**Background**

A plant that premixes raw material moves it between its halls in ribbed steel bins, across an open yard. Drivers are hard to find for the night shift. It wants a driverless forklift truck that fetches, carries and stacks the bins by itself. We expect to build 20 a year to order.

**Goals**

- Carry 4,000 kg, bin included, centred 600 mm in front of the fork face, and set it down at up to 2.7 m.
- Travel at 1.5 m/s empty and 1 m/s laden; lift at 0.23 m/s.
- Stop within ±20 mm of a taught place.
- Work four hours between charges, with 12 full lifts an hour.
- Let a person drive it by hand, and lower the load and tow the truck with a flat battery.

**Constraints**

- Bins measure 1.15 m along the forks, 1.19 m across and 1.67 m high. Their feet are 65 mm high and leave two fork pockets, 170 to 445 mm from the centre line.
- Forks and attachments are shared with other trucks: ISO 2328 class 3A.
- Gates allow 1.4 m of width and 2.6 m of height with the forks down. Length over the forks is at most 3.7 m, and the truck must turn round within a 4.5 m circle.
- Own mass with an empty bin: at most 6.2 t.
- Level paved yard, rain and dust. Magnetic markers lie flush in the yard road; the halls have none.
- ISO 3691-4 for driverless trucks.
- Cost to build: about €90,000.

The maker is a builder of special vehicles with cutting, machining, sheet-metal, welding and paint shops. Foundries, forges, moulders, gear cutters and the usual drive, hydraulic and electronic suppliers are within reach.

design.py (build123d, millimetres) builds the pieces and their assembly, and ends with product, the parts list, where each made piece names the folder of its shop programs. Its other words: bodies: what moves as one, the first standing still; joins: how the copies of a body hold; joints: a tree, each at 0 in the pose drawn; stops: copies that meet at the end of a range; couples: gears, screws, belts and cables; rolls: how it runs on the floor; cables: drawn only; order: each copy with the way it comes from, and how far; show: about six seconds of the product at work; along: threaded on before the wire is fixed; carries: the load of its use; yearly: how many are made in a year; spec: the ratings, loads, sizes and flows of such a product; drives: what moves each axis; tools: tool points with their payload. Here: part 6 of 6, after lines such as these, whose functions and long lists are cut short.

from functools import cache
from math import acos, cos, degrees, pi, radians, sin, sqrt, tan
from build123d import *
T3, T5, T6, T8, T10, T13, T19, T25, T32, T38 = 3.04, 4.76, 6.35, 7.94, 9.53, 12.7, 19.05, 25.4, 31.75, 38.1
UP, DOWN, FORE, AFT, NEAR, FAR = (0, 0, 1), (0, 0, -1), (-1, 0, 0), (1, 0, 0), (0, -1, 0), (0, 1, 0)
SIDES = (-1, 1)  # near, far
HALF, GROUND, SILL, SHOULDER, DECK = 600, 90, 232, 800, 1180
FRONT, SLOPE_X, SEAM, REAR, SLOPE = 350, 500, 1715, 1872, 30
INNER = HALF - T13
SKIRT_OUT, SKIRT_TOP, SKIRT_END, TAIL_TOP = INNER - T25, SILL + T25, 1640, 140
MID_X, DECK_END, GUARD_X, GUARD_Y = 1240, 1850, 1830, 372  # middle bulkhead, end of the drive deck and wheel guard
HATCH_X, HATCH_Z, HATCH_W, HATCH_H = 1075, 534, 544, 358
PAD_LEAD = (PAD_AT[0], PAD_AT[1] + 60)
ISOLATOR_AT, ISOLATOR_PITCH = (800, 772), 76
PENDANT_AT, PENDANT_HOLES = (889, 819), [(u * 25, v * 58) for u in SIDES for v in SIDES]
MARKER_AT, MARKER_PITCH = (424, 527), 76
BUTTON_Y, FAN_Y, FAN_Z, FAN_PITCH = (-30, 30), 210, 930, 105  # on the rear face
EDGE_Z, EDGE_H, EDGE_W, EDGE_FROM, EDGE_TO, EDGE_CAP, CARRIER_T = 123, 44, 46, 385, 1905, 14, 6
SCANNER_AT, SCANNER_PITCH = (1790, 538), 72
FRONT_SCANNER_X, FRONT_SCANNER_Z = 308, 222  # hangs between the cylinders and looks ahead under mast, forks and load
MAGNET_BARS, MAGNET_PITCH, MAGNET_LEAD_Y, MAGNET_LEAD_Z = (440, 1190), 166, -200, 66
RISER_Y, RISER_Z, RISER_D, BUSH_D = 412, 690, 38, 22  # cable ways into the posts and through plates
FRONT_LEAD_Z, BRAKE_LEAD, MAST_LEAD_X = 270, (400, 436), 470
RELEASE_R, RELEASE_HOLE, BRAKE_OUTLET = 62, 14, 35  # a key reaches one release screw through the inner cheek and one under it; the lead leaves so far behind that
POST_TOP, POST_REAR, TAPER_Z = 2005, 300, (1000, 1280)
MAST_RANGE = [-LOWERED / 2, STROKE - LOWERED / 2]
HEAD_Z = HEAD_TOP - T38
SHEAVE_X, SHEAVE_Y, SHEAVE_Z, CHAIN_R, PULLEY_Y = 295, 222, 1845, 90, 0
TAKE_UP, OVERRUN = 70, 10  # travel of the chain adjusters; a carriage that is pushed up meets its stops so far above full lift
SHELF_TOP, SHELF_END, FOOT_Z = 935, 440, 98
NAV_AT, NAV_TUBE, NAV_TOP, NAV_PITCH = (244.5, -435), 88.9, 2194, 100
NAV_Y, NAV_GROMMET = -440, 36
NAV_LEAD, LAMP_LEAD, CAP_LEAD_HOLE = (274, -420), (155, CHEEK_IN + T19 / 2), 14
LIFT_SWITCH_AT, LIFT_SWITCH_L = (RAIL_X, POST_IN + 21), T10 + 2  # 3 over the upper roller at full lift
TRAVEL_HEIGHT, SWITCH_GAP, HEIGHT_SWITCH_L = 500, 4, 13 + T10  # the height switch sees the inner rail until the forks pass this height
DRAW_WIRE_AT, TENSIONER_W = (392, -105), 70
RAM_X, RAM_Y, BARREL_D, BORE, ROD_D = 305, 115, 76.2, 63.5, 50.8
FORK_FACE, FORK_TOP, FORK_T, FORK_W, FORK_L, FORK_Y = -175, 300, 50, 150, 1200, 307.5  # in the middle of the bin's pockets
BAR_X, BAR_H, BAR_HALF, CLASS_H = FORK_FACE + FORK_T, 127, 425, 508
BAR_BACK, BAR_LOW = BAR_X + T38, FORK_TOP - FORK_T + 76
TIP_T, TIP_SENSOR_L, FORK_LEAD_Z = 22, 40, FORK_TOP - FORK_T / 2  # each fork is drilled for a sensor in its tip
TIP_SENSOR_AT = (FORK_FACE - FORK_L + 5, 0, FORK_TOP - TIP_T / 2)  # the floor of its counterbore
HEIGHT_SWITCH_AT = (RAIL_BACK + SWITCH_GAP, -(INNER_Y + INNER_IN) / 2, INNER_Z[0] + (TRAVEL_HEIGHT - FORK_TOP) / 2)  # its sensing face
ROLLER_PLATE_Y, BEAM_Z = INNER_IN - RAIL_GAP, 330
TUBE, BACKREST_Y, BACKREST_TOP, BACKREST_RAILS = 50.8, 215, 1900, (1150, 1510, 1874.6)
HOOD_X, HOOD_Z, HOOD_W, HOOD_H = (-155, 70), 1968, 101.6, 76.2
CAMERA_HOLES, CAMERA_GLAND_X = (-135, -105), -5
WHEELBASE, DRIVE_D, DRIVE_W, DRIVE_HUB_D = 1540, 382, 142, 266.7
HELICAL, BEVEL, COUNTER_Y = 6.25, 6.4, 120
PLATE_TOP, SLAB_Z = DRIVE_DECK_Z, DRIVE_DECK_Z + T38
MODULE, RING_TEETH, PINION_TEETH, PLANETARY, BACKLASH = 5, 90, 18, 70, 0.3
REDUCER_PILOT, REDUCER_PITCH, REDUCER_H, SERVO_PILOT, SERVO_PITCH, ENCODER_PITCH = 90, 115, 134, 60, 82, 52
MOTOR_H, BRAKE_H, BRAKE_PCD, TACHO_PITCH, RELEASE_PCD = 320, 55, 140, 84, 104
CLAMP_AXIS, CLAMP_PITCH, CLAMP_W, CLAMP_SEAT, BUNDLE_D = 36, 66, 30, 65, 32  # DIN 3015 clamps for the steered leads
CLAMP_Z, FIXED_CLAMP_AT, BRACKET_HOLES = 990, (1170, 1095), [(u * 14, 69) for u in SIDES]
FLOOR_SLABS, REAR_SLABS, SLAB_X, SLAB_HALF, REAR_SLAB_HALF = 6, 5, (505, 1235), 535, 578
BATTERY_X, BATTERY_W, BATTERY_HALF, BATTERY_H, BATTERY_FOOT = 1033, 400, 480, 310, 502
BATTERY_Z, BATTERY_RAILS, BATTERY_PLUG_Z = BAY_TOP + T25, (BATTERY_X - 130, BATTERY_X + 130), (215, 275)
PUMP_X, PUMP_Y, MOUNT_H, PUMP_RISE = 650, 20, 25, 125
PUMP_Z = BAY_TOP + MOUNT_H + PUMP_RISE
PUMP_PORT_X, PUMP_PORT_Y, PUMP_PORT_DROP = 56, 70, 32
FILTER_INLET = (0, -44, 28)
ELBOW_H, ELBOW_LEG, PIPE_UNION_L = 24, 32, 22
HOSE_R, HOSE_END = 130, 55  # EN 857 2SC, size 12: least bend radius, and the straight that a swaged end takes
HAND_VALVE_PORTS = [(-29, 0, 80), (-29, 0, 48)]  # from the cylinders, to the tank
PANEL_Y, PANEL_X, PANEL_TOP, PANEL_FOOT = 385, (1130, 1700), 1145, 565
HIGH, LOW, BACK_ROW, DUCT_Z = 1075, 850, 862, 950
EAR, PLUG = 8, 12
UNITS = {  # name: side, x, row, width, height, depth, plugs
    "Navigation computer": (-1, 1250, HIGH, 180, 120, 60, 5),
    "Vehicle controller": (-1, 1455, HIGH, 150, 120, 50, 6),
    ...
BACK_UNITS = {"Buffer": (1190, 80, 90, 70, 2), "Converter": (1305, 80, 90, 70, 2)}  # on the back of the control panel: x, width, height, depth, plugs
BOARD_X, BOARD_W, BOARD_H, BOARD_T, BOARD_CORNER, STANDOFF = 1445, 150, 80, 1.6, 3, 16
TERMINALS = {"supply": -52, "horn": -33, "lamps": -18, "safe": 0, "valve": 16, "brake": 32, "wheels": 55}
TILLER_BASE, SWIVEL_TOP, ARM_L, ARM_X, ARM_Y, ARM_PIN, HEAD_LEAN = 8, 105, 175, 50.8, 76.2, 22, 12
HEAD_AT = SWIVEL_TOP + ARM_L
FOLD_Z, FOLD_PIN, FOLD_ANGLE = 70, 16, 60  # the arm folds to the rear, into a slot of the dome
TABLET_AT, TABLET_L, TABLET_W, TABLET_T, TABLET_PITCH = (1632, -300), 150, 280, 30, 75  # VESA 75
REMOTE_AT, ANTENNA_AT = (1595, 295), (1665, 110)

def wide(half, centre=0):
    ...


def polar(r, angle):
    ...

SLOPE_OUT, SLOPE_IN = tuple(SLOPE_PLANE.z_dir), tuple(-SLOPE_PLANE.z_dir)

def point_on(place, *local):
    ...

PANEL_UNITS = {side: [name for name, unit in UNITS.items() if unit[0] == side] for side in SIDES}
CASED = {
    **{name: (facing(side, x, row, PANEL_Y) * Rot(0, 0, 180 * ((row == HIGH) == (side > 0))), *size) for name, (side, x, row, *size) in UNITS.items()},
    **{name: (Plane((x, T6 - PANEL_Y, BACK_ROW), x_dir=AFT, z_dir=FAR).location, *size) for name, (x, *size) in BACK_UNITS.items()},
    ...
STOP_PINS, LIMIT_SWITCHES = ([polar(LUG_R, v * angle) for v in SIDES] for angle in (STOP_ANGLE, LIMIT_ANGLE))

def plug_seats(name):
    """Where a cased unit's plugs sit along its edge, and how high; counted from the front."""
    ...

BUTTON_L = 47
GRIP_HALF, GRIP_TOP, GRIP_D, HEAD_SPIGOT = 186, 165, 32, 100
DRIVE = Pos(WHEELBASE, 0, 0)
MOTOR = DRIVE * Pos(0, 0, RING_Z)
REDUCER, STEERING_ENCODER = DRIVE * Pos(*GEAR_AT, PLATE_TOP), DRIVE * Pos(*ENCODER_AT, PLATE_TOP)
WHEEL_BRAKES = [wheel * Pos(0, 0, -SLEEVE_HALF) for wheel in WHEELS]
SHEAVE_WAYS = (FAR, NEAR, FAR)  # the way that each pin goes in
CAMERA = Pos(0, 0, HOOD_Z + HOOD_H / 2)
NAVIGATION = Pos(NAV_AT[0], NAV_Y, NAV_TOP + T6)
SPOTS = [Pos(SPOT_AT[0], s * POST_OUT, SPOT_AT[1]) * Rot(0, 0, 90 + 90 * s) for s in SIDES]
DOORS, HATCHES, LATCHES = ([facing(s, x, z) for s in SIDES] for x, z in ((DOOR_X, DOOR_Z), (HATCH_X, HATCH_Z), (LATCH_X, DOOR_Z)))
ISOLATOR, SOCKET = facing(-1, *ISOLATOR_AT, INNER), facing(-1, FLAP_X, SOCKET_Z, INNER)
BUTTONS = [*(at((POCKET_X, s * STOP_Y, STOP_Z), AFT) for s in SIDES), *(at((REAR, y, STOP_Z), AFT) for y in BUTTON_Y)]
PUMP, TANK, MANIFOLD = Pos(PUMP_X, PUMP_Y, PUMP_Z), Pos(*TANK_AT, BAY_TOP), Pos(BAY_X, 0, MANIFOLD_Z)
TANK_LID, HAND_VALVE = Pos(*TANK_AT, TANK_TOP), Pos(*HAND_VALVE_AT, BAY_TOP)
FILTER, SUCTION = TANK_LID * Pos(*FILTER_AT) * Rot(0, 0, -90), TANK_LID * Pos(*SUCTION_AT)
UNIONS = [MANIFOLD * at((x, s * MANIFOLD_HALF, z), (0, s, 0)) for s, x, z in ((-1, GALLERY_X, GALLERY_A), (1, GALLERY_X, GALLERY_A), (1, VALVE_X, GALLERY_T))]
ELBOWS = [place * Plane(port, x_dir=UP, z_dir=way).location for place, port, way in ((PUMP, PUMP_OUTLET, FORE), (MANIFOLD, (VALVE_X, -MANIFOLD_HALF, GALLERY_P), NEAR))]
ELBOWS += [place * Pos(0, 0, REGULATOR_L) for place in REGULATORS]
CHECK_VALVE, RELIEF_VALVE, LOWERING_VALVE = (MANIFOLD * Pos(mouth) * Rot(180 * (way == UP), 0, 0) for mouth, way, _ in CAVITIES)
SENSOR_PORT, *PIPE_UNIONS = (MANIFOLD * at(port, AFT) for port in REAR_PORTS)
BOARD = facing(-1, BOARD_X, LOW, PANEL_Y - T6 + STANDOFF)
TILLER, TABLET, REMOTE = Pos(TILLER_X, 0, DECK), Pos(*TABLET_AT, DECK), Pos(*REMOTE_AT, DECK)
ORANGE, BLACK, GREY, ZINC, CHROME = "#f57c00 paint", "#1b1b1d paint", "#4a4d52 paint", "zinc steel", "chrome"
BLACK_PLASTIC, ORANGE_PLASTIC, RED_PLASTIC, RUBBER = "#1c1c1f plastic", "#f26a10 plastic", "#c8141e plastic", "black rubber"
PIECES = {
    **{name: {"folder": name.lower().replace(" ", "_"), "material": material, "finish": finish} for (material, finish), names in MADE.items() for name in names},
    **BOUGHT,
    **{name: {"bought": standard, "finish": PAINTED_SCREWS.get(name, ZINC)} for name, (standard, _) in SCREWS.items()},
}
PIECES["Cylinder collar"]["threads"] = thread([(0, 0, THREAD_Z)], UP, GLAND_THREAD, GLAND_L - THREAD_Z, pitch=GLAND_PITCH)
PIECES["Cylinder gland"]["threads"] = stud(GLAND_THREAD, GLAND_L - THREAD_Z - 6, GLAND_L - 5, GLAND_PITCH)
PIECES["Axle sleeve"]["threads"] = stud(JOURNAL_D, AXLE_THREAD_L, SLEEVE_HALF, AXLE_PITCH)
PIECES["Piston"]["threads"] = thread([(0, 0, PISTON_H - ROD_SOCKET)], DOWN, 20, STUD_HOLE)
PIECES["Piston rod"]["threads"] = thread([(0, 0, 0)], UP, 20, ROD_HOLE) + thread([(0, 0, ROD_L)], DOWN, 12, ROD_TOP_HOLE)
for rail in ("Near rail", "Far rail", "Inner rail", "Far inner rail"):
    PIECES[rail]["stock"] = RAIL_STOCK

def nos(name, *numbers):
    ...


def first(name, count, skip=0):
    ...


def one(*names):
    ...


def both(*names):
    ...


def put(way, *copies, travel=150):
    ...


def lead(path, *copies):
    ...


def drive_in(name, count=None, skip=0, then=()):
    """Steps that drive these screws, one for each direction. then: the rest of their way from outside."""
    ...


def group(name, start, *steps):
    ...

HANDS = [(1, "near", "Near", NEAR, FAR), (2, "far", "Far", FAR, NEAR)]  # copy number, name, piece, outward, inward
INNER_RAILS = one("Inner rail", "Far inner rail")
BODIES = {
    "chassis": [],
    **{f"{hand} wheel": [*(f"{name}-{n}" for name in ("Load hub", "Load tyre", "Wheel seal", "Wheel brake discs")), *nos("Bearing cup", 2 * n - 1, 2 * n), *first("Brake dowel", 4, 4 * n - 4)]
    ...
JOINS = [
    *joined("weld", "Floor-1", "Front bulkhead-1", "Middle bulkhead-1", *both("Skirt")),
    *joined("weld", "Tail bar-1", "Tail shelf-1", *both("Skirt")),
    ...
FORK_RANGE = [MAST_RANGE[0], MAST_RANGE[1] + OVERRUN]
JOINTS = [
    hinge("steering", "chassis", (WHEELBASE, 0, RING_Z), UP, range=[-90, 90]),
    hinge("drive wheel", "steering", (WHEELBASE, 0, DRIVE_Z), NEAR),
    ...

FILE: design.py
COUPLES = [
    {"follows": "countershaft", "drive": "drive wheel", "ratio": BEVEL, "between": ["Gearbox countershaft-1", "Gearbox output-1"], "unit": True},
    {"follows": "traction rotor", "drive": "countershaft", "ratio": -HELICAL, "between": ["Gearbox input-1", "Gearbox countershaft-1"], "unit": True},
    {"follows": "steering pinion", "drive": "steering", "ratio": -RING_TEETH / PINION_TEETH, "between": ["Steering pinion-1", "Slewing gear-1"]},
    {"follows": "steering rotor", "drive": "steering pinion", "ratio": PLANETARY, "between": ["Reducer sun-1", "Reducer output-1"], "unit": True},
    {"follows": "encoder gear", "drive": "steering", "ratio": -RING_TEETH / PINION_TEETH, "between": ["Encoder gear-1", "Slewing gear-1"]},
    {"follows": "fork lift", "drive": "mast lift", "ratio": 1, "cable": True},  # by the two leaf chains: the forks rise twice as far as the pistons
    *({"follows": f"roller {n}", "drive": "mast lift" if n <= 4 else "fork lift", "between": [f"Mast roller-{n}", rail], "friction": True}
      for n, rail in enumerate((rail for rail in one("Near rail", "Far rail") + INNER_RAILS for _ in range(2)), 1)),
]


def fit_rollers(skip):
    """Four rollers on their stubs, each kept by its thrust pad."""
    return [step for n, _, _, out, _ in HANDS for k in (skip + 2 * n - 1, skip + 2 * n)
            for step in (put(out, f"Roller shim-{k}"), put(out, f"Roller core-{k}", f"Mast roller-{k}"), put(out, f"Thrust pad-{k}"), put(out, f"Thrust pad screw-{k}"))]


def fit_anchors(name, way_in, *numbers):
    return [put(UP, *nos("Anchor locknut", *numbers)), put(UP, *both(name)), *(lead([(0, 0, -50), way_in], *nos(nut, *numbers)) for nut in ("Anchor nut", "Jam nut"))]


def fit_wheel(n, name, hand, out, inward):
    """Brake and bearings are set on the sleeve, on the bench; the wheel then goes up between the cheeks with 1 mm to spare."""
    return [group(f"{name} wheel", [f"Load hub-{n}"], put(out, f"Load tyre-{n}"), put(inward, *first("Brake dowel", 4, 4 * n - 4)),
                  *(put(way, f"Bearing cup-{k}", f"Bearing cone-{k}") for k, way in ((2 * n - 1, inward), (2 * n, out))), put(out, f"Wheel seal-{n}"),
                  group(f"{name} sleeve", [f"Axle sleeve-{n}"], put(out, f"Wheel brake-{n}", f"Wheel brake discs-{n}"), put(out, f"Grease ring-{n}")), put(inward, f"@{name} sleeve"),
                  put(out, f"Wheel spacer-{n}"), put(out, f"Axle nut-{n}")),
            put(DOWN, f"@{name} wheel"), put(out, f"Axle pin-{n}"), put(out, f"Axle keeper-{n}"), put(out, f"Axle screw-{n}", f"Keeper bolt-{n}")]


def fit_sheave(n, wheel):
    ahead, behind = SHEAVE_WAYS[n - 1], tuple(-c for c in SHEAVE_WAYS[n - 1])
    return [group(f"sheave {n}", [wheel], put(ahead, f"Sheave race-{n}", f"Sheave core-{n}"), put(behind, f"Sheave spacer-{2 * n - 1}"), put(ahead, f"Sheave spacer-{2 * n}")),
            put(DOWN, f"@sheave {n}"), put(behind, f"Sheave pin-{n}", travel=110), put(ahead, f"Pin shim-{n}", travel=20), put(ahead, f"Circlip-{n}", travel=20)]


def each_side(steps):
    return [step for hand in HANDS for step in steps(*hand)]


# Each weldment is painted before anything is fitted to it. Chains, hoses and cables go in before the covers.
WELD_FRAME = [
    {"put": ["Floor-1"]}, put(FORE, "Front bulkhead-1"), put(UP, "Middle bulkhead-1"),
    *each_side(lambda n, _, hand, out, inward: [put(out, f"Skirt-{n}"), put(out, f"Sill-{n}"), put(UP, f"Jack pad-{n}")]),
    put(AFT, "Tail bar-1"), put(UP, "Tail shelf-1"), put(AFT, "Wheel guard-1"), put(AFT, "Drive deck-1"), put(UP, "Shoulder-1"), put(FORE, "Mast foot-1"),
    put(FORE, "Scanner bracket-1"), put(UP, "Anchor web-1"), put(UP, "Anchor shelf-1"),
    *each_side(lambda n, name, hand, out, inward: [
        group(f"{name} wall", [f"{hand} wall-1"], put(inward, f"Door frame-{n}", f"Hatch frame-{n}"), put(inward, f"Ledge-{n}", f"Lifting lug-{n}"), put(AFT, f"Cover tab-{n}"),
              put(inward, f"Scanner plate-{n}")),
        put(out, f"@{name} wall"),
        put(FORE, f"Knee-{n}"), put(FORE, f"{hand} rail-1"), put(UP, f"Post inside-{n}"), put(UP, f"Post back-{n}"), put(FORE, f"Inner cheek-{n}"), put(out, f"Housing top-{n}"),
        put(out, f"Outer cheek-{n}"), put(FORE, f"Post front-{n}"), put(UP, f"Post side-{n}"), put(out, f"Gusset-{n}")]),
    put(FAR, "Switch bracket-1"), put(UP, "Deck beam-1"), put(UP, "Gutter-1"), put(AFT, "Top tie-1"),
]
FIT_UNDERSIDE = [
    *each_side(fit_wheel), *(step for skip, v in ((0, 1), (2, -1)) for step in drive_in("Torque screw", 2, skip, [(0, v * 25, 0), (-300, 0, 0)])),
    put(NEAR, "Side carrier-1"), put(FAR, "Side carrier-2"), put(AFT, "Rear carrier-1"), *drive_in("Edge screw"),
    *each_side(lambda n, name, hand, out, inward: [
        group(f"{name} edge", [f"Side edge-{n}", *nos("Edge cap", 2 * n - 1, 2 * n)]), put(out, f"@{name} edge"),
        put(out, f"Obstacle scanner-{n}"), put(out, f"Blanking plug-{n}"), put(out, f"Spot lamp-{n}", f"Spot lens-{n}"), put(out, f"Marker bezel-{n}", f"Marker lens-{n}")]),
    group("rear edge", ["Rear edge-1", *nos("Edge cap", 5, 6)]), put(AFT, "@rear edge"), put(FORE, "Obstacle scanner-3"),
    *(step for skip, way in ((0, (0, -200, 0)), (2, (0, 200, 0)), (4, (-500, 0, 0))) for step in drive_in("Scanner screw", 2, skip, [way])), *drive_in("Marker screw"),
    put(DOWN, *both("Sensor spacer")), put(DOWN, *both("Magnetic bar")), *drive_in("Magnetic bar screw"),
    lead([(0, 0, 60), (160, 0, 0), (0, 0, 1200)], *first("Cable bush", 3)), put(UP, *first("Cable bush", 3, 3)), lead([(200, 0, 0), (0, 0, 1000)], *nos("Cable bush", 7, 8)),
    lead([(200, 0, 0), (0, 0, 600)], *both("Loom bush")), lead([(30, 0, 0), (0, 80, 0), (-500, 0, 0)], "Height switch-1"),
]
FIT_BALLAST = [
    *(put(UP, slab) for slab in first("Floor slab", FLOOR_SLABS)),
    group("bay plate", ["Bay plate-1"], put(UP, *both("Battery rail"))), put(UP, "@bay plate"), *drive_in("Floor ballast bolt"),
    *(put(AFT, slab) for slab in first("Rear slab", REAR_SLABS - 1) + one("Top slab")), *drive_in("Rear ballast bolt"),
    group("control panel", ["Control panel-1"], put(FAR, *first("Standoff", 4)), put(NEAR, *first("Slot grommet", 3)), put(NEAR, "Output board-1"), *drive_in("Board screw"),
          put(NEAR, *one(*PANEL_UNITS[-1])), put(FAR, *one(*BACK_UNITS)), *drive_in("Control unit screw")),
    group("heat plate", ["Heat plate-1"], put(FAR, *nos("Slot grommet", 4, 5), "Long slot grommet-1"), put(FAR, *one(*PANEL_UNITS[1])), *drive_in("Power unit screw"),
          put(NEAR, "Lead clamp-2"), *drive_in("Clamp screw", 2, 2)),
    put(AFT, "@control panel"), put(AFT, "@heat plate"), *drive_in("Panel screw"),
]
FIT_DRIVE = [  # the chassis is craned on to 1 m stands by the top tie and the lifting lugs, and the unit comes up on a lift table
    group("drive unit", ["Drive plate-1"], put(UP, *both("Stop dowel")), put(DOWN, "Slewing ring-1", "Slewing gear-1"), *drive_in("Ring bolt"),
          put(UP, *one("Reducer case", "Reducer output", "Reducer sun")), *drive_in("Reducer screw"), put(UP, "Servo stator-1", "Servo rotor-1"), *drive_in("Servo screw"),
          put(DOWN, "Steering pinion-1"), put(DOWN, "End cap-3"), *drive_in("End cap screw", 1, 2),
          put(UP, "Steering encoder-1", "Encoder shaft-1"), *drive_in("Steering encoder screw"), put(DOWN, "Encoder gear-1"), *drive_in("Gear set screw"),
          put(UP, *both("Steering limit switch")), put(DOWN, "Turntable-1"), *drive_in("Turntable bolt"),
          put(DOWN, *one("Gearbox case", "Gearbox input", "Gearbox countershaft", "Gearbox output")), put(UP, "Traction stator-1", "Traction rotor-1"), *drive_in("Motor bolt"),
          put(UP, "Brake magnet-1", "Brake disc-1"), *drive_in("Brake screw"), put(UP, "Motor encoder-1"), *drive_in("Motor encoder screw"),
          put(UP, "Lead bracket-1"), *drive_in("Bracket screw"), put(NEAR, "Lead clamp-1"), *drive_in("Clamp screw", 2),
          group("drive wheel", ["Drive hub-1"], put(NEAR, "Drive tyre-1")), put(NEAR, "@drive wheel"), *drive_in("Wheel bolt")),
    put(DOWN, "@drive unit"), *drive_in("Drive bolt", then=[(0, 0, 350), (600, 0, 0)]), put(AFT, "Guard cover-1"), *drive_in("Guard screw"),
]
FIT_MAST = [
    *fit_anchors("Chain adjuster", (-600, 0, 0), 1, 2), put(UP, "Draw-wire encoder-1", "Lead tensioner-1"), *drive_in("Chassis unit screw", 4, 4),
    *each_side(lambda n, name, *_: [
        group(f"{name} cylinder", [f"Cylinder barrel-{n}"], put(DOWN, f"Cylinder base-{n}"), put(UP, f"Cylinder collar-{n}"),
              group(f"{name} piston", [f"Piston rod-{n}"], *(put(DOWN, f"{part}-{n}") for part in ("Piston stud", "Piston", "Piston seal", "Guide ring"))),
              put(UP, f"@{name} piston"), group(f"{name} gland", [f"Cylinder gland-{n}"], put(DOWN, f"Rod bush-{n}")), put(UP, f"@{name} gland"),
              put(UP, f"Rod wiper-{n}"), put(AFT, f"Vent plug-{n}")),
        put(UP, f"Conical seat-{n}"), put(UP, f"Spherical washer-{n}"), put(FORE, f"Strap shim-{n}"), lead([(0, 0, 60), (-400, 0, 0)], f"@{name} cylinder"), put(FORE, f"Cylinder strap-{n}"),
        *(lead([(way, 0, 0), (0, 0, 260), (250, 0, 0), (0, 0, 900)], copy) for way, copy in ((60, f"Flow regulator-{n}"), (20, f"Hose elbow-{n + 2}")))]),
    put(DOWN, *nos("End cap", 4, 5)), *drive_in("End cap screw", 2, 3), *drive_in("Strap screw"),  # the straps are drawn tight once the mast head is on
    put(UP, *both("Rod shims")), put(UP, *nos("Spherical washer", 3, 4)), put(UP, *nos("Conical seat", 3, 4)),
    group("inner mast", ["Inner rail-1"], put(FAR, *both("Inner tie")), put(FAR, "Far inner rail-1"),
          group("head", ["Mast head-1"], put(DOWN, *first("Sheave ear", 6)), put(DOWN, *both("Carriage stop"))), put(AFT, "@head"),
          put(NEAR, *first("Roller stub", 2)), put(FAR, *first("Roller stub", 2, 2)), *fit_rollers(0),
          *fit_sheave(3, "Cable pulley-1"), *fit_sheave(1, "Chain sheave-1"), *fit_sheave(2, "Chain sheave-2")),
    put(UP, "@inner mast"), put(UP, *nos("Rod shims", 3, 4)), put(UP, *both("Rod keeper")), *drive_in("Rod bolt"),
    group("scanner post", ["Near cap-1"], put(UP, "Scanner post-1"), put(UP, "Scanner seat-1"), put(FORE, "Grommet-2")), put(UP, "@scanner post"), put(UP, "Far cap-1"),
    *drive_in("Cap screw"), put(UP, "Lift limit switch-1", *first("Cap grommet", 3)),
    put(UP, *one("Navigation foot", "Navigation body", "Navigation head", "Navigation window")), *drive_in("Navigation screw"),
    group("carriage", ["Roller plate-1"], put(FAR, "Anchor beam-1"), put(FAR, "Roller plate-2"), put(FORE, *both("Hook bar")), put(AFT, "Sensor plate-1"), put(UP, *both("Backrest post")),
          put(NEAR, "Tie bar-1"), put(NEAR, "End plate-1"), put(FAR, "End plate-2"), put(UP, *both("End cover")), put(FORE, *first("Backrest rail", 3)), put(UP, "Camera stand-1"),
          put(UP, "Camera hood-1"), put(AFT, "Hood end-1"), put(NEAR, *first("Roller stub", 2, 4)), put(FAR, *first("Roller stub", 2, 6)), *fit_rollers(4),
          put(NEAR, "End cap-1"), put(FAR, "End cap-2"), *drive_in("End cap screw", 2), *drive_in("End plate screw"), *fit_anchors("Chain anchor", (0, 0, -300), 3, 4),
          put(FORE, "Camera-1"), *drive_in("Camera screw"), put(NEAR, "Grommet-1"), put(FORE, "Load sensor-1"), put(UP, "Junction box-1"), *drive_in("Carriage unit screw")),
    put(DOWN, "@carriage"), put(NEAR, "Fork-1"), put(FAR, "Fork-2"), *drive_in("Fork lock"), put(FORE, *both("Tip sensor")),
    put(NEAR, "Fork stop-1"), put(FAR, "Fork stop-2"), *drive_in("Fork stop screw"),
]
FIT_POWER = [
    group("manifold", ["Manifold-1"], put(UP, "Check valve-1", "Lowering valve-1"), put(DOWN, "Relief valve-1"), put(AFT, *both("Pipe union"), "Pressure sensor-1"),
          put(NEAR, "Hose elbow-2"), put(NEAR, "Hose union-1"), put(FAR, *nos("Hose union", 2, 3))),
    lead([(20, 0, 0), (0, 0, 60), (180, 0, 0), (0, 0, 900)], "@manifold"), *drive_in("Manifold bolt", then=[(120, 0, 0), (0, 0, 900)]),
    lead([(200, 0, 0), (0, 0, 900)], "Horn-1"), lead([(-60, 0, 0), (0, 0, 700)], "Inertial unit-1"),
    *drive_in("Chassis unit screw", 2, then=[(200, 0, 0), (0, 0, 900)]), *drive_in("Chassis unit screw", 2, 2),
    lead([(0, 90, 0), (0, 0, 900)], "Isolator-1"), lead([(0, 90, 0), (0, 0, 900)], "Charging socket-1"), *drive_in("Wall unit screw", then=[(0, 90, 0), (0, 0, 900)]), put(NEAR, "Isolator handle-1"),
    *drive_in("Handle screw"), put(NEAR, "Pendant socket-1"), *drive_in("Pendant screw"),
    put(UP, *first("Rubber mount", 4)), group("pump", ["Pump motor-1"], put(FAR, "Gear pump-1"), *drive_in("Pump bolt"), put(FORE, "Hose elbow-1")), put(UP, "@pump"), *drive_in("Pump motor screw"),
    group("tank", ["Tank shell-1"], put(DOWN, "Tank bottom-1"), put(UP, "Tank top-1"), put(FAR, "Drain socket-1"), put(FAR, "Drain plug-1"),
          put(UP, *one("Return filter", "Suction strainer", "Breather")), *drive_in("Tank flange screw")),
    put(UP, "@tank"), *drive_in("Tank screw"), lead([(0, 0, 30), (0, 80, 0), (0, 0, 900)], "Hand valve-1"), *drive_in("Hand valve screw"),
    put(NEAR, "Battery case-1", "Battery cells-1"), *drive_in("Battery bolt", 2, 0, [(0, -200, 0)]), *drive_in("Battery bolt", 2, 2, [(0, 200, 0)]),
]
FIT_COVERS = [
    group("hatch", ["Near hatch-1"], put(NEAR, "Charging pad-1"), put(NEAR, *both("Pad clip")), *drive_in("Charging pad screw"), *drive_in("Clip screw")),
    put(NEAR, "@hatch"), put(FAR, "Far hatch-1"), *drive_in("Hatch screw"),
    put(NEAR, "Service cover-1", "Terminal cover-1"), put(FAR, "Service cover-2"), *drive_in("Small cover screw"),
    put(NEAR, "Flap-1", "Flap pad-1"), put(NEAR, "Flap wing-1", "Flap leaf-1"), *drive_in("Flap screw"),
    *each_side(lambda n, name, hand, out, inward: [
        put(out, f"Door seal-{n}"), put(out, f"Door-{n}"), *(put(out, f"Hinge wing-{k}", f"Hinge leaf-{k}") for k in (2 * n - 1, 2 * n)), put(out, f"Latch body-{n}", f"Latch handle-{n}"),
        *(lead([tuple(45 * c for c in inward), (600, 0, 0)], f"{part}-{n}") for part in ("Latch nut", "Latch cam", "Cam screw"))]),
    *drive_in("Leaf screw"), *drive_in("Wing screw"),
    put(UP, "Hood seal-1", "Cover seal-1"),
    group("hood", ["Hood-1"], put(UP, "Tablet-1", *both("Tablet bumper")), *drive_in("Tablet screw"), put(UP, "Antenna-1"), put(DOWN, "Antenna nut-1")), put(UP, "@hood"), *drive_in("Hood screw"),
    put(SLOPE_OUT, "Hood lid seal-1", "Filter lid seal-1"),
    group("lid", ["Hood lid-1"], put(SLOPE_IN, "Lid lip-1")), put(SLOPE_OUT, "@lid"), put(SLOPE_OUT, "Filter lid-1"), *drive_in("Lid screw"),
    put(UP, *one("Tiller base", "Tiller swivel", "Tiller knuckle")), *drive_in("Tiller screw"), *drive_in("Dome screw"), put(UP, "Tiller arm-1"),
    put(UP, "Tiller head-1", "Horn key-1", *both("Tiller throttle"), *first("Lift key", 4)), *drive_in("Arm screw"),
    group("rear cover", ["Rear cover-1"], put(UP, "Cover top-1"), put(AFT, *both("Pocket side")), put(AFT, *both("Stop pocket")), put(AFT, *both("Stop button", "Push button")),
          put(FORE, *first("Button nut", 4)), put(FORE, "Fan-1"), *drive_in("Fan screw")),
    lead([(0, 0, 3), (200, 0, 0)], "@rear cover"), *drive_in("Cover screw"),
    put(UP, *one("Remote case", "Remote guard", "Remote stop"), *both("Remote stick")), put(UP, "Bin-1"),
]


# ================================================================ chains, hoses and cables
BEND_FACTOR, BEHIND, GAP_X = 3.3, 320, (DECK_END + REAR - T3) / 2  # bend radius in diameters; lanes behind the panels and behind the ballast
TRENCH_X, BACK_X, OVER_GUARD = 475, 1740, 535
BUNDLE_Y, BUNDLE_Z = PANEL_Y - T6 - CLAMP_AXIS, FIXED_CLAMP_AT[1]
# From the clamp on the steering axis to that on the heat plate the steered leads hang free for 570 mm: 90 degrees twist them by 160 a metre, of the 180 that they bear
BUNDLE = [(WHEELBASE, 0, CLAMP_Z), (WHEELBASE, 0, BUNDLE_Z), *((FIXED_CLAMP_AT[0] + u * 80, BUNDLE_Y, BUNDLE_Z) for u in (1, -1)),
          *((x, 250, BUNDLE_Z - 40) for x in (FIXED_CLAMP_AT[0] - 80, WHEELBASE))]
RED, YELLOW, GREEN, VIOLET = "#b3171d plastic", "#e0b400 plastic", "#2c8a4a plastic", "#6b3fa0 plastic"


def cable(d, finish, *way):
    """Straight runs between (x, y, z) or (x, y, z, bend radius). A body's name holds for the points after it."""
    body, points = "chassis", []
    for item in way:
        if isinstance(item, str):
            body = item
        else:
            points.append((body, Vector(item[:3]), max(BEND_FACTOR * d, *item[3:], 0)))
    ways = [(b[1] - a[1]).normalized() for a, b in zip(points, points[1:])]
    through = [(*points[0][:2], ways[0])]
    for (body, corner, radius), before, after in zip(points[1:], ways, ways[1:]):
        leg = max(radius * tan(radians(before.get_angle(after) / 2)), d)
        through += [(body, corner - before * leg, before), (body, corner + after * leg, after)]
    through.append((*points[-1][:2], ways[-1]))
    through = [b for a, b in zip([None, *through], through) if not a or (a[1] - b[1]).length > 1]
    return {"d": d, "finish": finish, "through": [[body, [round(c, 2) for c in p], [round(c, 4) for c in w]] for body, p, w in through]}


def plug(name, k=0):
    """The mouth of a cased unit's plug, counted from the front."""
    place, _, h, *_ = CASED[name]
    u, height = plug_seats(name)[k]
    return tuple(round(c, 2) for c in point_on(place, u, -h / 2 - PLUG, height))


def hose(start, *way):
    *corners, end = way
    return cable(19, RUBBER, start, *((*corner, HOSE_R) for corner in corners), end)


def terminal(name):
    return point_on(BOARD, TERMINALS[name], BOARD_H / 2, BOARD_T + 3)


def to(point, x=None, y=None, z=None):
    return tuple(old if new is None else new for old, new in zip(point, (x, y, z)))


def run(start, *moves):
    """Points from start; each move changes some coordinates."""
    points = [tuple(start)]
    for move in moves:
        points.append(to(points[-1], **move))
    return points


def ducted(mouth, lane=0):
    """Along the duct into a plug."""
    return [to(mouth, z=DUCT_Z + lane), mouth]


def slotted(mouth, lane=0):
    """From behind a panel through its slot into a plug."""
    return [to(mouth, y=BEHIND if mouth[1] > 0 else -BEHIND, z=DUCT_Z + lane), *ducted(mouth, lane)]


def link(d, finish, a, b, lane=0):
    return cable(d, finish, *ducted(a, lane)[::-1], *ducted(b, lane))


def riser(d, finish, a, b):
    """From the lower row to a terminal nearly above it."""
    return cable(d, finish, a, to(a, z=a[2] + 20), to(b, z=b[2] - 20), b)


def crossing(d, finish, a, b, x, z):
    """From the near panel to the far one, in front of the steering axis."""
    return cable(d, finish, *slotted(a)[::-1], (x, 60 - BEHIND, z), (x, BEHIND - 60, z), *slotted(b))


def from_front(k, mouth):
    """Lane k of the loom that runs from the front bulkhead over the battery to the near panel."""
    y, lift = -RISER_Y - 10 + 10 * (k % 3), 9 * (k // 3) - 9
    return [(560, y, RISER_Z + lift), (1080, y, DUCT_Z + lift - 10), *ducted(mouth, lift - 10)]


def along_trench(k, start, mouth):
    """Across the trench behind the front bulkhead, from the far side over the pump's hose, and on in the loom."""
    loom = from_front(k, mouth)
    x = TRENCH_X - 30 + 4 * k
    return [to(start, x=x), *((x, y, ARCH_Z + 30) for y in (200, -200) if start[1] > 300), to(loom[0], x=x), *loom]


def down_post(side, k, x, mouth):
    """Out of a post's foot, through the bulkhead and on in the loom."""
    _, y, z = from_front(k, mouth)[0]
    return [(x, -side * y, z), *(along_trench(k, (0, -y, z), mouth) if side > 0 else from_front(k, mouth))]


def from_rear(start, mouth, lane=0):
    """Up the gap behind the ballast and into the near duct."""
    return [*run(start, {"z": DUCT_Z + lane}), (BACK_X, mouth[1], DUCT_Z + lane), *ducted(mouth, lane)]


def round_guard(side, z):
    """A lead from the far side passes behind the wheel guard, over its cover."""
    return [(GUARD_X + 12, y, z) for y in (GUARD_Y + 60, -GUARD_Y - 30) if side > 0]


def over_sheave(y):
    return ["inner mast", *((SHEAVE_X + u * CHAIN_R, y, SHEAVE_Z + CHAIN_R, CHAIN_R) for u in (1, -1)), "carriage"]


def round_axis(start, z, r, angle, mouth):
    """From the steered unit, at height z, to its place in the bundle, which it keeps through both clamps and every bend."""
    offset, corners = Vector(polar(r, angle)), []
    clamped = tuple(Vector(BUNDLE[0]) + offset)
    for before, corner, after in zip(*([Vector(p) for p in BUNDLE[k:]] for k in range(3))):
        way_in, way_out = (corner - before).normalized(), (after - corner).normalized()
        shift = offset - way_in * (offset.dot(way_in + way_out) / way_in.dot(way_in + way_out))
        corners.append(tuple(corner + shift))
        offset = shift - way_out * shift.dot(way_out)
    onward = [*corners, to(corners[3], x=mouth[0]), *slotted(mouth)] if mouth[1] > 0 else [*corners[:3], *down_to(mouth, corners[2][2], corners[2][0])]
    return ["steering", start, *([to(start, z=z), to(clamped, z=z)] if z else []), clamped, "chassis", *onward]


def down_to(mouth, z, by_x=None):
    behind, *rest = slotted(mouth)
    y = behind[1] * 0.55
    return [*([(by_x, y, z)] if by_x else []), to(behind, y=y, z=z), to(behind, y=y), *rest]


def off_shelf(k, mouth, z, end):
    """From a unit on the anchor shelf down through the shoulder, and on in lane k of the loom."""
    return [*run(mouth, {"x": MAST_LEAD_X}, {"z": z}), *along_trench(k, (0, mouth[1] - 40, z), end)]


def union_end(n):
    return point_on(UNIONS[n], 0, 0, 28)


def battery_plug(k, top=True):
    return BATTERY_X + 40 * k, -BATTERY_HALF - 22, BATTERY_Z + BATTERY_PLUG_Z[top]


NAVIGATION_IN, VEHICLE, SAFETY, STRIP, PUMP_DRIVE, TRACTION_DRIVE, CONTACTOR, STEERING_DRIVE = (
    [plug(name, k) for k in range(UNITS[name][-1])] for name in
    ("Navigation computer", "Vehicle controller", "Safety controller", "Terminal strip", "Pump inverter", "Traction inverter", "Main contactor", "Steering drive"))
RELAYS, RECEIVER = [[plug(name, k) for k in range(2)] for name in ("Stop relay", "Delay relay")], [plug("Radio receiver", k) for k in range(3)]
CHAIN_END, PORT_Z, PIPE_X = 65, PUMP_Z - PUMP_PORT_DROP, 512
ELBOW_ENDS = [point_on(elbow, ELBOW_LEG, 0, ELBOW_H) for elbow in ELBOWS]
ARCH_Z = ELBOW_ENDS[0][2] + HOSE_END + HOSE_R  # the pump's hose takes up the movement of its rubber mounts
FILTER_MOUTH = point_on(FILTER, *FILTER_INLET)
SERVO_TOP = point_on(REDUCER, 0, 0, REDUCER_H + 190)
JUNCTION_TOP = (SHEAVE_X - CHAIN_R, PULLEY_Y, BEAM_Z + T19 + CASED["Junction box"][3])
TENSIONER_TOP = (SHEAVE_X + CHAIN_R, PULLEY_Y, SHELF_TOP + CASED["Lead tensioner"][3])
NAV_PLUG, GLAND = point_on(NAVIGATION, -82, 0, 30), point_on(CAMERA, CAMERA_GLAND_X, 0, 0)

CHAINS = [  # two bought leaf chains LH1644, breaking at 169 kN against 22 kN of load, pinned in their anchors; each is drawn as two round strands side by side
    cable(20, "blackened steel", (SHEAVE_X + CHAIN_R, y, SHELF_TOP + TAKE_UP + CHAIN_END), *over_sheave(y), (SHEAVE_X - CHAIN_R, y, BEAM_Z + T19 + CHAIN_END))
    for s in SIDES for y in wide(10, s * SHEAVE_Y)]
HOSES = [  # a 25 mm suction hose, 12 mm two-wire hoses for 27 MPa and two steel pipes 8 x 1.5; swaged ends and swivel nuts are not drawn
    cable(31, RUBBER, *run(point_on(SUCTION, 0, 0, 32), {"z": 890}, {"x": 814, "y": PUMP_Y + PUMP_PORT_Y}, {"z": PORT_Z}, {"x": PUMP_X + PUMP_PORT_X})),
    hose(ELBOW_ENDS[0], *(to(end, z=ARCH_Z) for end in ELBOW_ENDS[:2]), ELBOW_ENDS[1]),
    *(hose(*run(union_end(n), {"y": end[1] + s * (HOSE_END + HOSE_R)}, {"z": end[2]}), end) for n, (s, end) in enumerate(zip(SIDES, ELBOW_ENDS[2:]))),
    hose(*run(union_end(2), {"y": 270}, {"y": FILTER_MOUTH[1], "z": FILTER_MOUTH[2]}), FILTER_MOUTH),
    *(cable(8, ZINC, *run(point_on(union, 0, 0, PIPE_UNION_L), {"x": PIPE_X}), to(end, x=PIPE_X), end)
      for union, end in zip(PIPE_UNIONS, (point_on(HAND_VALVE, *port) for port in HAND_VALVE_PORTS))),
]

POWER = [
    cable(18, RED, *run(battery_plug(-1), {"z": ISOLATOR_AT[1]}, {"y": -380}, {"x": ISOLATOR_AT[0] + 18}, {"y": 66 - INNER})),
    cable(18, RED, *run(point_on(ISOLATOR, -18, 0, -66), {"y": 130}, {"x": 1050}, {"y": plug("Main fuse")[1]}, {"z": DUCT_Z}), *ducted(plug("Main fuse"))),
    cable(18, RUBBER, *run(battery_plug(0), {"z": 740}, {"y": 40}, {"z": DUCT_Z - 40}, {"x": CONTACTOR[2][0], "y": 200, "z": DUCT_Z + 4}), *ducted(CONTACTOR[2], 4)),
    link(9, RED, plug("Main fuse", 1), CONTACTOR[0], -24), riser(9, RED, CONTACTOR[1], PUMP_DRIVE[3]), link(9, RED, CONTACTOR[1], TRACTION_DRIVE[0]),
    riser(9, BLACK_PLASTIC, CONTACTOR[2], PUMP_DRIVE[5]), link(9, BLACK_PLASTIC, CONTACTOR[2], TRACTION_DRIVE[1], 15),
    cable(6, RED, *run(CONTACTOR[1], {"z": DUCT_Z - 30}, {"x": plug("Steering fuse")[0]}), *ducted(plug("Steering fuse"), -30)),
    link(6, RED, plug("Steering fuse", 1), STEERING_DRIVE[0], -22), link(6, RUBBER, CONTACTOR[2], STEERING_DRIVE[0], -8),
    *(cable(14, RUBBER, *run(point_on(PUMP, 40, -215 - 25 * k, 108), {"x": 755}, {"z": 850}, {"x": mouth[0], "z": DUCT_Z}), *ducted(mouth)) for k, mouth in enumerate(PUMP_DRIVE[:3])),
    *(cable(12, RUBBER, *round_axis(point_on(MOTOR, -120, 18 * v, MOTOR_H), 930 - 15 * abs(v), 7, 180 - 120 * v, TRACTION_DRIVE[3 - v])) for v in (-1, 0, 1)),
    cable(10, ORANGE_PLASTIC, *run(to(SERVO_TOP, x=STEERING_DRIVE[2][0]), {"z": DUCT_Z}), *ducted(STEERING_DRIVE[2])),
    *(cable(10, colour, *run(point_on(SOCKET, 0, 11 * u, -40), {"y": battery_plug(k)[1]}, {"x": battery_plug(k)[0]}), battery_plug(k, False)) for colour, u, k in ((RED, 1, -1), (RUBBER, -1, 0))),
    cable(10, RUBBER, *run(point_on(HATCHES[0], *PAD_LEAD, 0), {"y": battery_plug(1)[1]}), to(battery_plug(1, False), x=HATCH_X + PAD_LEAD[0])),
    *(cable(d, RUBBER, *run(plug("Converter", 1), {"z": DUCT_Z + lane}, {"y": -250}), *slotted(mouth, lane)) for d, mouth, lane in ((7, plug("Main fuse", 1), 8), (5, CONTACTOR[2], 14))),
    cable(5, RUBBER, *run(plug("Converter"), {"z": DUCT_Z - 8}), *ducted(plug("Buffer", 1), -8)),
    cable(6, RUBBER, *run(plug("Buffer"), {"z": DUCT_Z}, {"y": STRIP[0][1]}), *ducted(STRIP[0])),
    cable(6, RUBBER, *run((PENDANT_AT[0], 40 - HALF, PENDANT_AT[1] - 20), {"y": -460}, {"x": 1100, "z": DUCT_Z - 14}), *ducted(STRIP[0], -14)),
    *(link(6, RUBBER, a, b, lane) for a, b, lane in ((STRIP[0], NAVIGATION_IN[4], 0), (STRIP[1], VEHICLE[1], 8), (STRIP[2], SAFETY[0], -8), (STRIP[3], terminal("supply"), -20))),
    *(wire for (feed, out), lane in zip(RELAYS, (-4, -16)) for wire in (
        link(5, RED, STRIP[1], feed, lane), link(5, YELLOW, out, terminal("safe"), lane - 6), link(6, YELLOW, SAFETY[1], out, lane + 24))),
]
SIGNALS = [
    # between the panels' units
    *(link(5, colour, a, b, lane) for colour, a, b, lane in (
        (GREEN, NAVIGATION_IN[3], VEHICLE[1], 28), (GREEN, NAVIGATION_IN[4], plug("Wireless client"), 22), (VIOLET, VEHICLE[5], RECEIVER[1], 28), (YELLOW, RECEIVER[2], SAFETY[2], 12),
        (VIOLET, VEHICLE[4], SAFETY[0], 0), (VIOLET, VEHICLE[3], terminal("supply"), 0), (VIOLET, PUMP_DRIVE[4], TRACTION_DRIVE[5], 28), (VIOLET, TRACTION_DRIVE[5], STEERING_DRIVE[1], -20))),
    crossing(6, VIOLET, VEHICLE[3], PUMP_DRIVE[4], 1350, 1010), crossing(6, YELLOW, SAFETY[1], CONTACTOR[3], 1365, 1030), crossing(5, YELLOW, SAFETY[1], PUMP_DRIVE[4], 1335, 1020),
    link(5, YELLOW, PUMP_DRIVE[4], TRACTION_DRIVE[5], 22), link(5, YELLOW, TRACTION_DRIVE[5], STEERING_DRIVE[1], -12),
    # drive and steering unit
    cable(6, RUBBER, *round_axis(point_on(MOTOR, 0, -68, MOTOR_H + BRAKE_H), 950, 12.5, -120, terminal("brake"))),
    *(cable(6, colour, *round_axis(point_on(MOTOR, *polar(12.9, angle), MOTOR_H + BRAKE_H + 38), None, 12.9, angle, mouth))
      for colour, angle, mouth in ((GREEN, 14, TRACTION_DRIVE[5]), (YELLOW, -14, SAFETY[2]))),
    cable(7, GREEN, *run(to(SERVO_TOP, x=STEERING_DRIVE[3][0]), {"z": DUCT_Z}), *ducted(STEERING_DRIVE[3])),
    cable(6, VIOLET, *run(point_on(STEERING_ENCODER, 0, 0, 62), {"z": 880}), *slotted(VEHICLE[4])),
    cable(5, YELLOW, *run(point_on(DRIVE, *LIMIT_SWITCHES[0], PLATE_TOP + 16), {"z": 860}), *slotted(SAFETY[3])),
    cable(5, YELLOW, *run(point_on(DRIVE, *LIMIT_SWITCHES[1], PLATE_TOP + 16), {"z": 860}, {"x": 1380}, {"y": -260}), *slotted(SAFETY[3])),
    cable(6, GREEN, *run(point_on(PUMP, 0, -227.5, 135), {"z": 830}, {"x": PUMP_DRIVE[4][0], "z": DUCT_Z - 8}), *ducted(PUMP_DRIVE[4], -8)),
    cable(5, VIOLET, *run(plug("Inertial unit"), {"z": 860}), *slotted(VEHICLE[2])),
    # deck
    *(cable(d, colour, "tiller fold", *(point_on(TILLER, 8, y, z) for z in (HEAD_AT - HEAD_SPIGOT, SWIVEL_TOP)), "tiller", point_on(TILLER, 8, y, 40),
            "chassis", point_on(TILLER, 8, y, -drop), *down_to(mouth, DECK - drop)) for d, colour, y, drop, mouth in ((6, RUBBER, -2.2, 38, VEHICLE[4]), (4, YELLOW, 3, 46, SAFETY[2]))),
    cable(6, GREEN, *run((*TABLET_AT, DECK), {"z": 1060}, {"x": NAVIGATION_IN[2][0] + 80}), *slotted(NAVIGATION_IN[2])),
    *(cable(4, RUBBER, *run((ANTENNA_AT[0] + u, ANTENNA_AT[1], DECK - T5 - 4), {"z": 1080}), *down_to(mouth, 1080)) for u, mouth in ((-2, plug("Wireless client", 1)), (2, RECEIVER[0]))),
    # rear
    *(cable(5, YELLOW, *run(point_on(place, 0, 0, -BUTTON_L), {"x": BACK_X + 5 * k}, {"y": SAFETY[5][1]}, {"z": DUCT_Z + 6 * k}), *ducted(SAFETY[5], 6 * k)) for k, place in enumerate(BUTTONS)),
    cable(4, RUBBER, *run((REAR - T3 - 19, FAN_Y - 60, DUCT_Z), {"y": 0}, {"x": BACK_X, "y": STRIP[3][1]}), *ducted(STRIP[3])),
    *(cable(6, YELLOW, *run((SCANNER_AT[0], s * SCANNER_AT[1], SILL), {"z": 290}), *round_guard(s, OVER_GUARD),
            *from_rear((GAP_X, -480 + 10 * s, z), SAFETY[4], -20)) for s, z in zip(SIDES, (330, OVER_GUARD))),
    *(cable(5, RUBBER, *run((1655, s * (SKIRT_OUT + 5), EDGE_Z + EDGE_H / 2), {"z": 185}, {"x": 1703, "y": s * 550, "z": 212}, {"z": 310}), *round_guard(s, OVER_GUARD + 10),
            *from_rear((GAP_X, -440 + 8 * s, z), SAFETY[4], -12)) for s, z in zip(SIDES, (360, OVER_GUARD + 10))),
    cable(5, RUBBER, *run((REAR + 5, -400, EDGE_Z + EDGE_H / 2), {"z": 175}), *from_rear((GAP_X, -400, 215), SAFETY[4], -4)),
    # front
    cable(7, RUBBER, *run(NAV_PLUG, {"x": 130}, {"y": NAV_AT[1], "z": NAV_TOP - NAV_GROMMET}, {"x": NAV_LEAD[0]}, {"y": NAV_LEAD[1], "z": POST_TOP + 50}), *down_post(-1, 3, NAV_LEAD[0], NAVIGATION_IN[0])),
    *(cable(5, RUBBER, *run(point_on(place, 0, -46, 36), {"z": 2042}, {"x": LAMP_LEAD[0], "y": s * LAMP_LEAD[1]}, {"z": 1800}, {"x": 280, "z": 1300}, {"z": 1100}, {"y": s * RISER_Y, "z": 900}),
            *down_post(s, k, 280, terminal("lamps"))) for s, k, place in zip(SIDES, (1, 7), SPOTS)),
    cable(5, YELLOW, *run((*LIFT_SWITCH_AT, POST_TOP + 16), {"z": 2050}, {"x": NAV_LEAD[0], "y": -NAV_LEAD[1]}), *down_post(1, 4, NAV_LEAD[0], SAFETY[3])),
    *(cable(5, RUBBER, *run((MARKER_AT[0], s * HALF, MARKER_AT[1]), {"y": s * 540}, {"z": z - 20}), *along_trench(k, (0, s * 480, z), terminal("lamps"))) for s, k, z in zip(SIDES, (0, 2), (660, 710))),
    *(cable(5, RUBBER, *run(point_on(brake, -RELEASE_R, s * BRAKE_OUTLET, 0), {"y": s * BRAKE_LEAD[1]}, {"x": BRAKE_LEAD[0]}, {"z": z}), *along_trench(k, (0, s * BRAKE_LEAD[1], z), terminal("wheels")))
      for s, k, z, brake in zip(SIDES, (12, 13), (620, 730), WHEEL_BRAKES)),
    cable(5, YELLOW, *run(to(HEIGHT_SWITCH_AT, x=HEIGHT_SWITCH_AT[0] + HEIGHT_SWITCH_L + 16), {"x": 398}, {"y": -365}, {"z": 670}), *along_trench(16, (0, -365, 670), SAFETY[3])),
    cable(6, YELLOW, *run((FRONT_SCANNER_X, 0, FRONT_SCANNER_Z), {"z": FRONT_LEAD_Z}, {"x": 400}, {"y": -170}, {"z": 700}), *along_trench(11, (0, -170, 700), SAFETY[4])),
    cable(5, RUBBER, *run(plug("Horn"), {"z": 510}), *along_trench(5, to(plug("Horn"), z=510), terminal("horn"))),
    cable(6, RUBBER, point_on(LOWERING_VALVE, 22, 0, 50), *along_trench(8, point_on(LOWERING_VALVE, 0, 0, 50), terminal("valve"))),
    cable(5, RUBBER, *run(point_on(SENSOR_PORT, 0, 0, 42), {"x": 520}, {"z": 580}), *along_trench(6, (0, -120, 600), VEHICLE[0])),
    cable(6, VIOLET, *run((MAGNET_BARS[0], -91, MAGNET_LEAD_Z), {"y": MAGNET_LEAD_Y}, {"z": 130}, {"x": 465, "z": 170}, {"z": 620}), *along_trench(9, (0, -300, 680), VEHICLE[0])),
    cable(6, VIOLET, *run((MAGNET_BARS[0], 91, MAGNET_LEAD_Z), {"y": 135}, {"x": MAGNET_BARS[1]}, {"y": 91})),
    cable(6, VIOLET, *off_shelf(10, plug("Draw-wire encoder"), 745, VEHICLE[0])),
    cable(6, VIOLET, *run(battery_plug(1), {"z": DUCT_Z - 20}), *ducted(VEHICLE[0], -20)),
    cable(6, RUBBER, *run((PENDANT_AT[0], 40 - HALF, PENDANT_AT[1]), {"y": -470}, {"x": 1100, "z": DUCT_Z + 18}), *ducted(VEHICLE[5], 18)),
    # carriage
    cable(8, GREEN, *off_shelf(14, plug("Lead tensioner"), 735, NAVIGATION_IN[1])), cable(6, YELLOW, *off_shelf(15, plug("Lead tensioner", 1), 755, SAFETY[4])),
    cable(10, RUBBER, TENSIONER_TOP, *over_sheave(PULLEY_Y), JUNCTION_TOP),
    *(cable(4, YELLOW, "carriage", (TIP_SENSOR_AT[0] + TIP_SENSOR_L, s * FORK_Y, TIP_SENSOR_AT[2] - 0.5), *run((BAR_X, s * FORK_Y, FORK_LEAD_Z), {"x": -40}, {"y": s * 80}),
            *run(plug("Junction box", k), {"x": 100}, {"x": 40, "y": s * 80})[::-1]) for s, k in zip(SIDES, (0, 3))),
    cable(6, RUBBER, "carriage", *run(plug("Load sensor"), {"z": 495}, {"y": 110}, {"x": 20}), *run(plug("Junction box", 2), {"x": 60})[::-1]),
    cable(7, RUBBER, "carriage", *run(plug("Junction box", 1), {"x": -30}, {"x": BAR_BACK + TUBE / 2, "y": -BACKREST_Y}, {"z": BACKREST_TOP + 50}), to(GLAND, y=-120), GLAND, to(GLAND, x=HOOD_X[0] + 72)),
    cable(1, "stainless steel", (365, DRAW_WIRE_AT[1], SHELF_TOP + CASED["Draw-wire encoder"][3]), "inner mast", (365, DRAW_WIRE_AT[1], HEAD_Z)),
]

RAM_AREA = 2 * pi * BORE ** 2 / 4

product = {
    "name": "Counterbalanced forklift AGV, 4 t",
    "yearly": 20,
    "pieces": PIECES,
    "bodies": BODIES,
    "joins": JOINS,
    "joints": JOINTS,
    "stops": [{"joint": "mast lift", "at": MAST_RANGE[0], "between": ["Piston-1", "Cylinder base-1"]},
              {"joint": "mast lift", "at": MAST_RANGE[1], "between": ["Piston-1", "Cylinder gland-1"]},
              {"joint": "fork lift", "at": FORK_RANGE[1], "between": ["Anchor beam-1", "Carriage stop-1"]},
              *({"joint": "tiller fold", "at": angle, "between": ["Tiller knuckle-1", "Tiller swivel-1"]} for angle in (0, FOLD_ANGLE))],
    "couples": COUPLES,
    "drives": [
        {"joint": "drive wheel", "by": ["Traction stator-1", "Traction rotor-1"], "rated": 1250, "peak": 2500, "speed": 450, "brake": True},  # 35 Nm x 40 x 0.9
        {"joint": "steering", "by": ["Servo stator-1", "Servo rotor-1"], "rated": 950, "peak": 2000, "speed": 45, "brake": True},  # 3.2 Nm x 350 x 0.85
        # Both cylinders together, at 16 and 18 MPa. They have no brake: the check valve and the normally shut lowering valve hold the load
        {"joint": "mast lift", "by": ["Cylinder barrel-1", "Piston rod-1"], "rated": round(16 * RAM_AREA), "peak": round(18 * RAM_AREA), "speed": 115, "brake": True},
    ],
    "tools": [{"on": "Fork-1", "at": [FORK_FACE - 600, 0, FORK_TOP], "payload_kg": 4000}],
    "rolls": {"along": FORE, "wheels": [["drive wheel", "Drive tyre-1"], ["near wheel", "Load tyre-1"], ["far wheel", "Load tyre-2"]], "driven_by": "drive wheel"},
    "carries": [{"on": both("Fork"), "newtons": 39240}],
    # Supply
    #   48 V, 500 A: battery with its own 500 A fuse, isolator, main fuse, main contactor; 120 mm2 cables, then laminated copper links 5 x 24 in 2 mm sleeves, red for plus
    #     and black for minus, 35 apart in two planes and booted at each stud. The minus returns by the contactor's stud.
    #     From the battery, lifting 4 t takes 290 A, travel 195 A and steering 25 A. While it lifts the truck only creeps, and the drives keep the sum under 450 A.
    #   24 V, 16 A: converter, fed ahead of the contactor through the 15 A control fuse, then the buffer, which carries a stop through for 2 s if battery or converter fail.
    #     The terminal strip feeds each controller (3 A, and these their sensors), the output board (3 A), the stop relay (6.3 A) and the delay relay (3 A) through a fuse of its own.
    #     With a dead battery the service socket feeds it from outside. A sheathed cable is drawn as one strand, whatever its number of cores
    #   Stop rail, 24 V 4.3 A, and delay rail, 24 V 1.5 A: each through its own safety relay and lead to the output board's "safe" plug. The safety controller works both
    #     channels of each relay, and reads back their contacts and the rail itself before every start.
    #   Charging: 160 A socket and 3 kW pad, each on its own leads to the battery's management.
    # Drives; each output of the board has its own fuse and its own kind of plug
    #   Traction motor, 420 A peak in each phase: traction inverter, three 50 mm2 torsion leads up the steering axis. Its encoder: one channel to the inverter,
    #     one to the safety controller.
    #   Traction brake, 1.9 A: stop rail, "brake"; lead up the steering axis.
    #   Two load-wheel brakes of two circuits, 0.75 A each: first circuits on the stop rail, second ones on the delay rail, "wheels"; leads under the rails and in the front loom.
    #   Pump motor, 480 A peak in each phase: pump inverter, three 70 mm2 leads; its encoder on the inverter's signal plug.
    #   Steering servo, 55 A peak: 60 A steering fuse and steering drive, one cable for phases and brake, one for its encoder.
    #   Lowering valve, 0.9 A: stop rail, "valve". Horn 0.4 A, two spot and two marker lamps 0.8 A: plain 24 V, "horn" and "lamps". All in the front loom.
    #   Fan, 0.25 A: terminal strip.
    # Stop
    #   It opens the main contactor, whose mirror contact is read back, takes the torque off all three drives by their own inputs, and drops the stop rail.
    #   Forks under 500, height switch on: the delay rail drops too. The load wheels brake with 9.3 kN, 0.10 g laden; the drive wheel would lift at 0.19 g.
    #   Forks higher, or the switch or its lead broken: 0.3 m/s at most, watched on the safety encoder, and the delay rail holds until the truck stands, 1 s at most.
    #     The load wheels brake with 4.6 kN, 0.05 g; with 4 t at full lift the drive wheel would lift at 0.074 g. Its own brake fades as it unloads, and can't lift it.
    #   Without any current the hand valve lowers the forks, and release screws free the three brakes for towing.
    # Sensors
    #   Safety controller: two stop buttons, the radio's stop, the tiller's belly switch, start and reset, three obstacle scanners, two fork-tip sensors, three contact edges,
    #     two steering limits, the height switch, the lift limit. The front scanner looks ahead under forks and load at travel height; where they hide its view, it and
    #     the tip sensors allow only 0.3 m/s. A lost radio link counts as a stop while the remote is in charge.
    #     Both tip sensors are tested at every start; unless both answer, only hand driving is allowed.
    #   Vehicle controller, by CAN: drives, output board, battery, steering encoder, tiller, draw-wire encoder (2.3 m of its 3 at full lift; it must agree with the height switch),
    #     inertial unit, magnetic bars, radio, service socket; the pressure sensor on an analogue input: when the forks land and the chains slacken, the pressure falls and
    #     lowering stops. Laden, the truck keeps to 1 m/s.
    #   Navigation computer, by Ethernet with 24 V: navigation scanner (inside the near post), tablet, wireless client, and camera and load sensor (junction box, and the lead
    #     over the third pulley to its tensioner; that lead also holds the tip sensors' cores). The antenna has a lead each for wireless client and radio receiver.
    # Leads are tied to the plates and posts every 300 mm and at each plug; the ties are not drawn
    "cables": CHAINS + HOSES + POWER + SIGNALS,
    "order": WELD_FRAME + FIT_UNDERSIDE + FIT_BALLAST + FIT_DRIVE + FIT_MAST + FIT_POWER + FIT_COVERS,
    "show": [
        {"move": {"drive wheel": 240}, "seconds": 1.5},
        {"move": {"mast lift": 1100}, "seconds": 2},
        {"move": {"mast lift": 0}, "seconds": 1.5},
        {"move": {"drive wheel": 0}, "seconds": 1},
        {"move": {"steering": 80, "tiller": 80, "tiller fold": 35}, "seconds": 0.8},
        {"move": {"steering": 0, "tiller": 0, "tiller fold": 0}, "seconds": 0.7},
    ],
    "spec": {
        "grams": 5500000,
        "volts": 48,
        "loads": [*({"in": copy, "bar": 180} for copy in one("Cylinder barrel", "Manifold")), {"joint": "steering", "newton_metres": 2000}],
        "flows": [{"of": "oil", "bar": 180, "in": point_on(ELBOWS[1], ELBOW_LEG - 4, 0, ELBOW_H), "out": point_on(place, 0, 0, 24), "bore": 10} for place in UNIONS[:2]],
    },
}
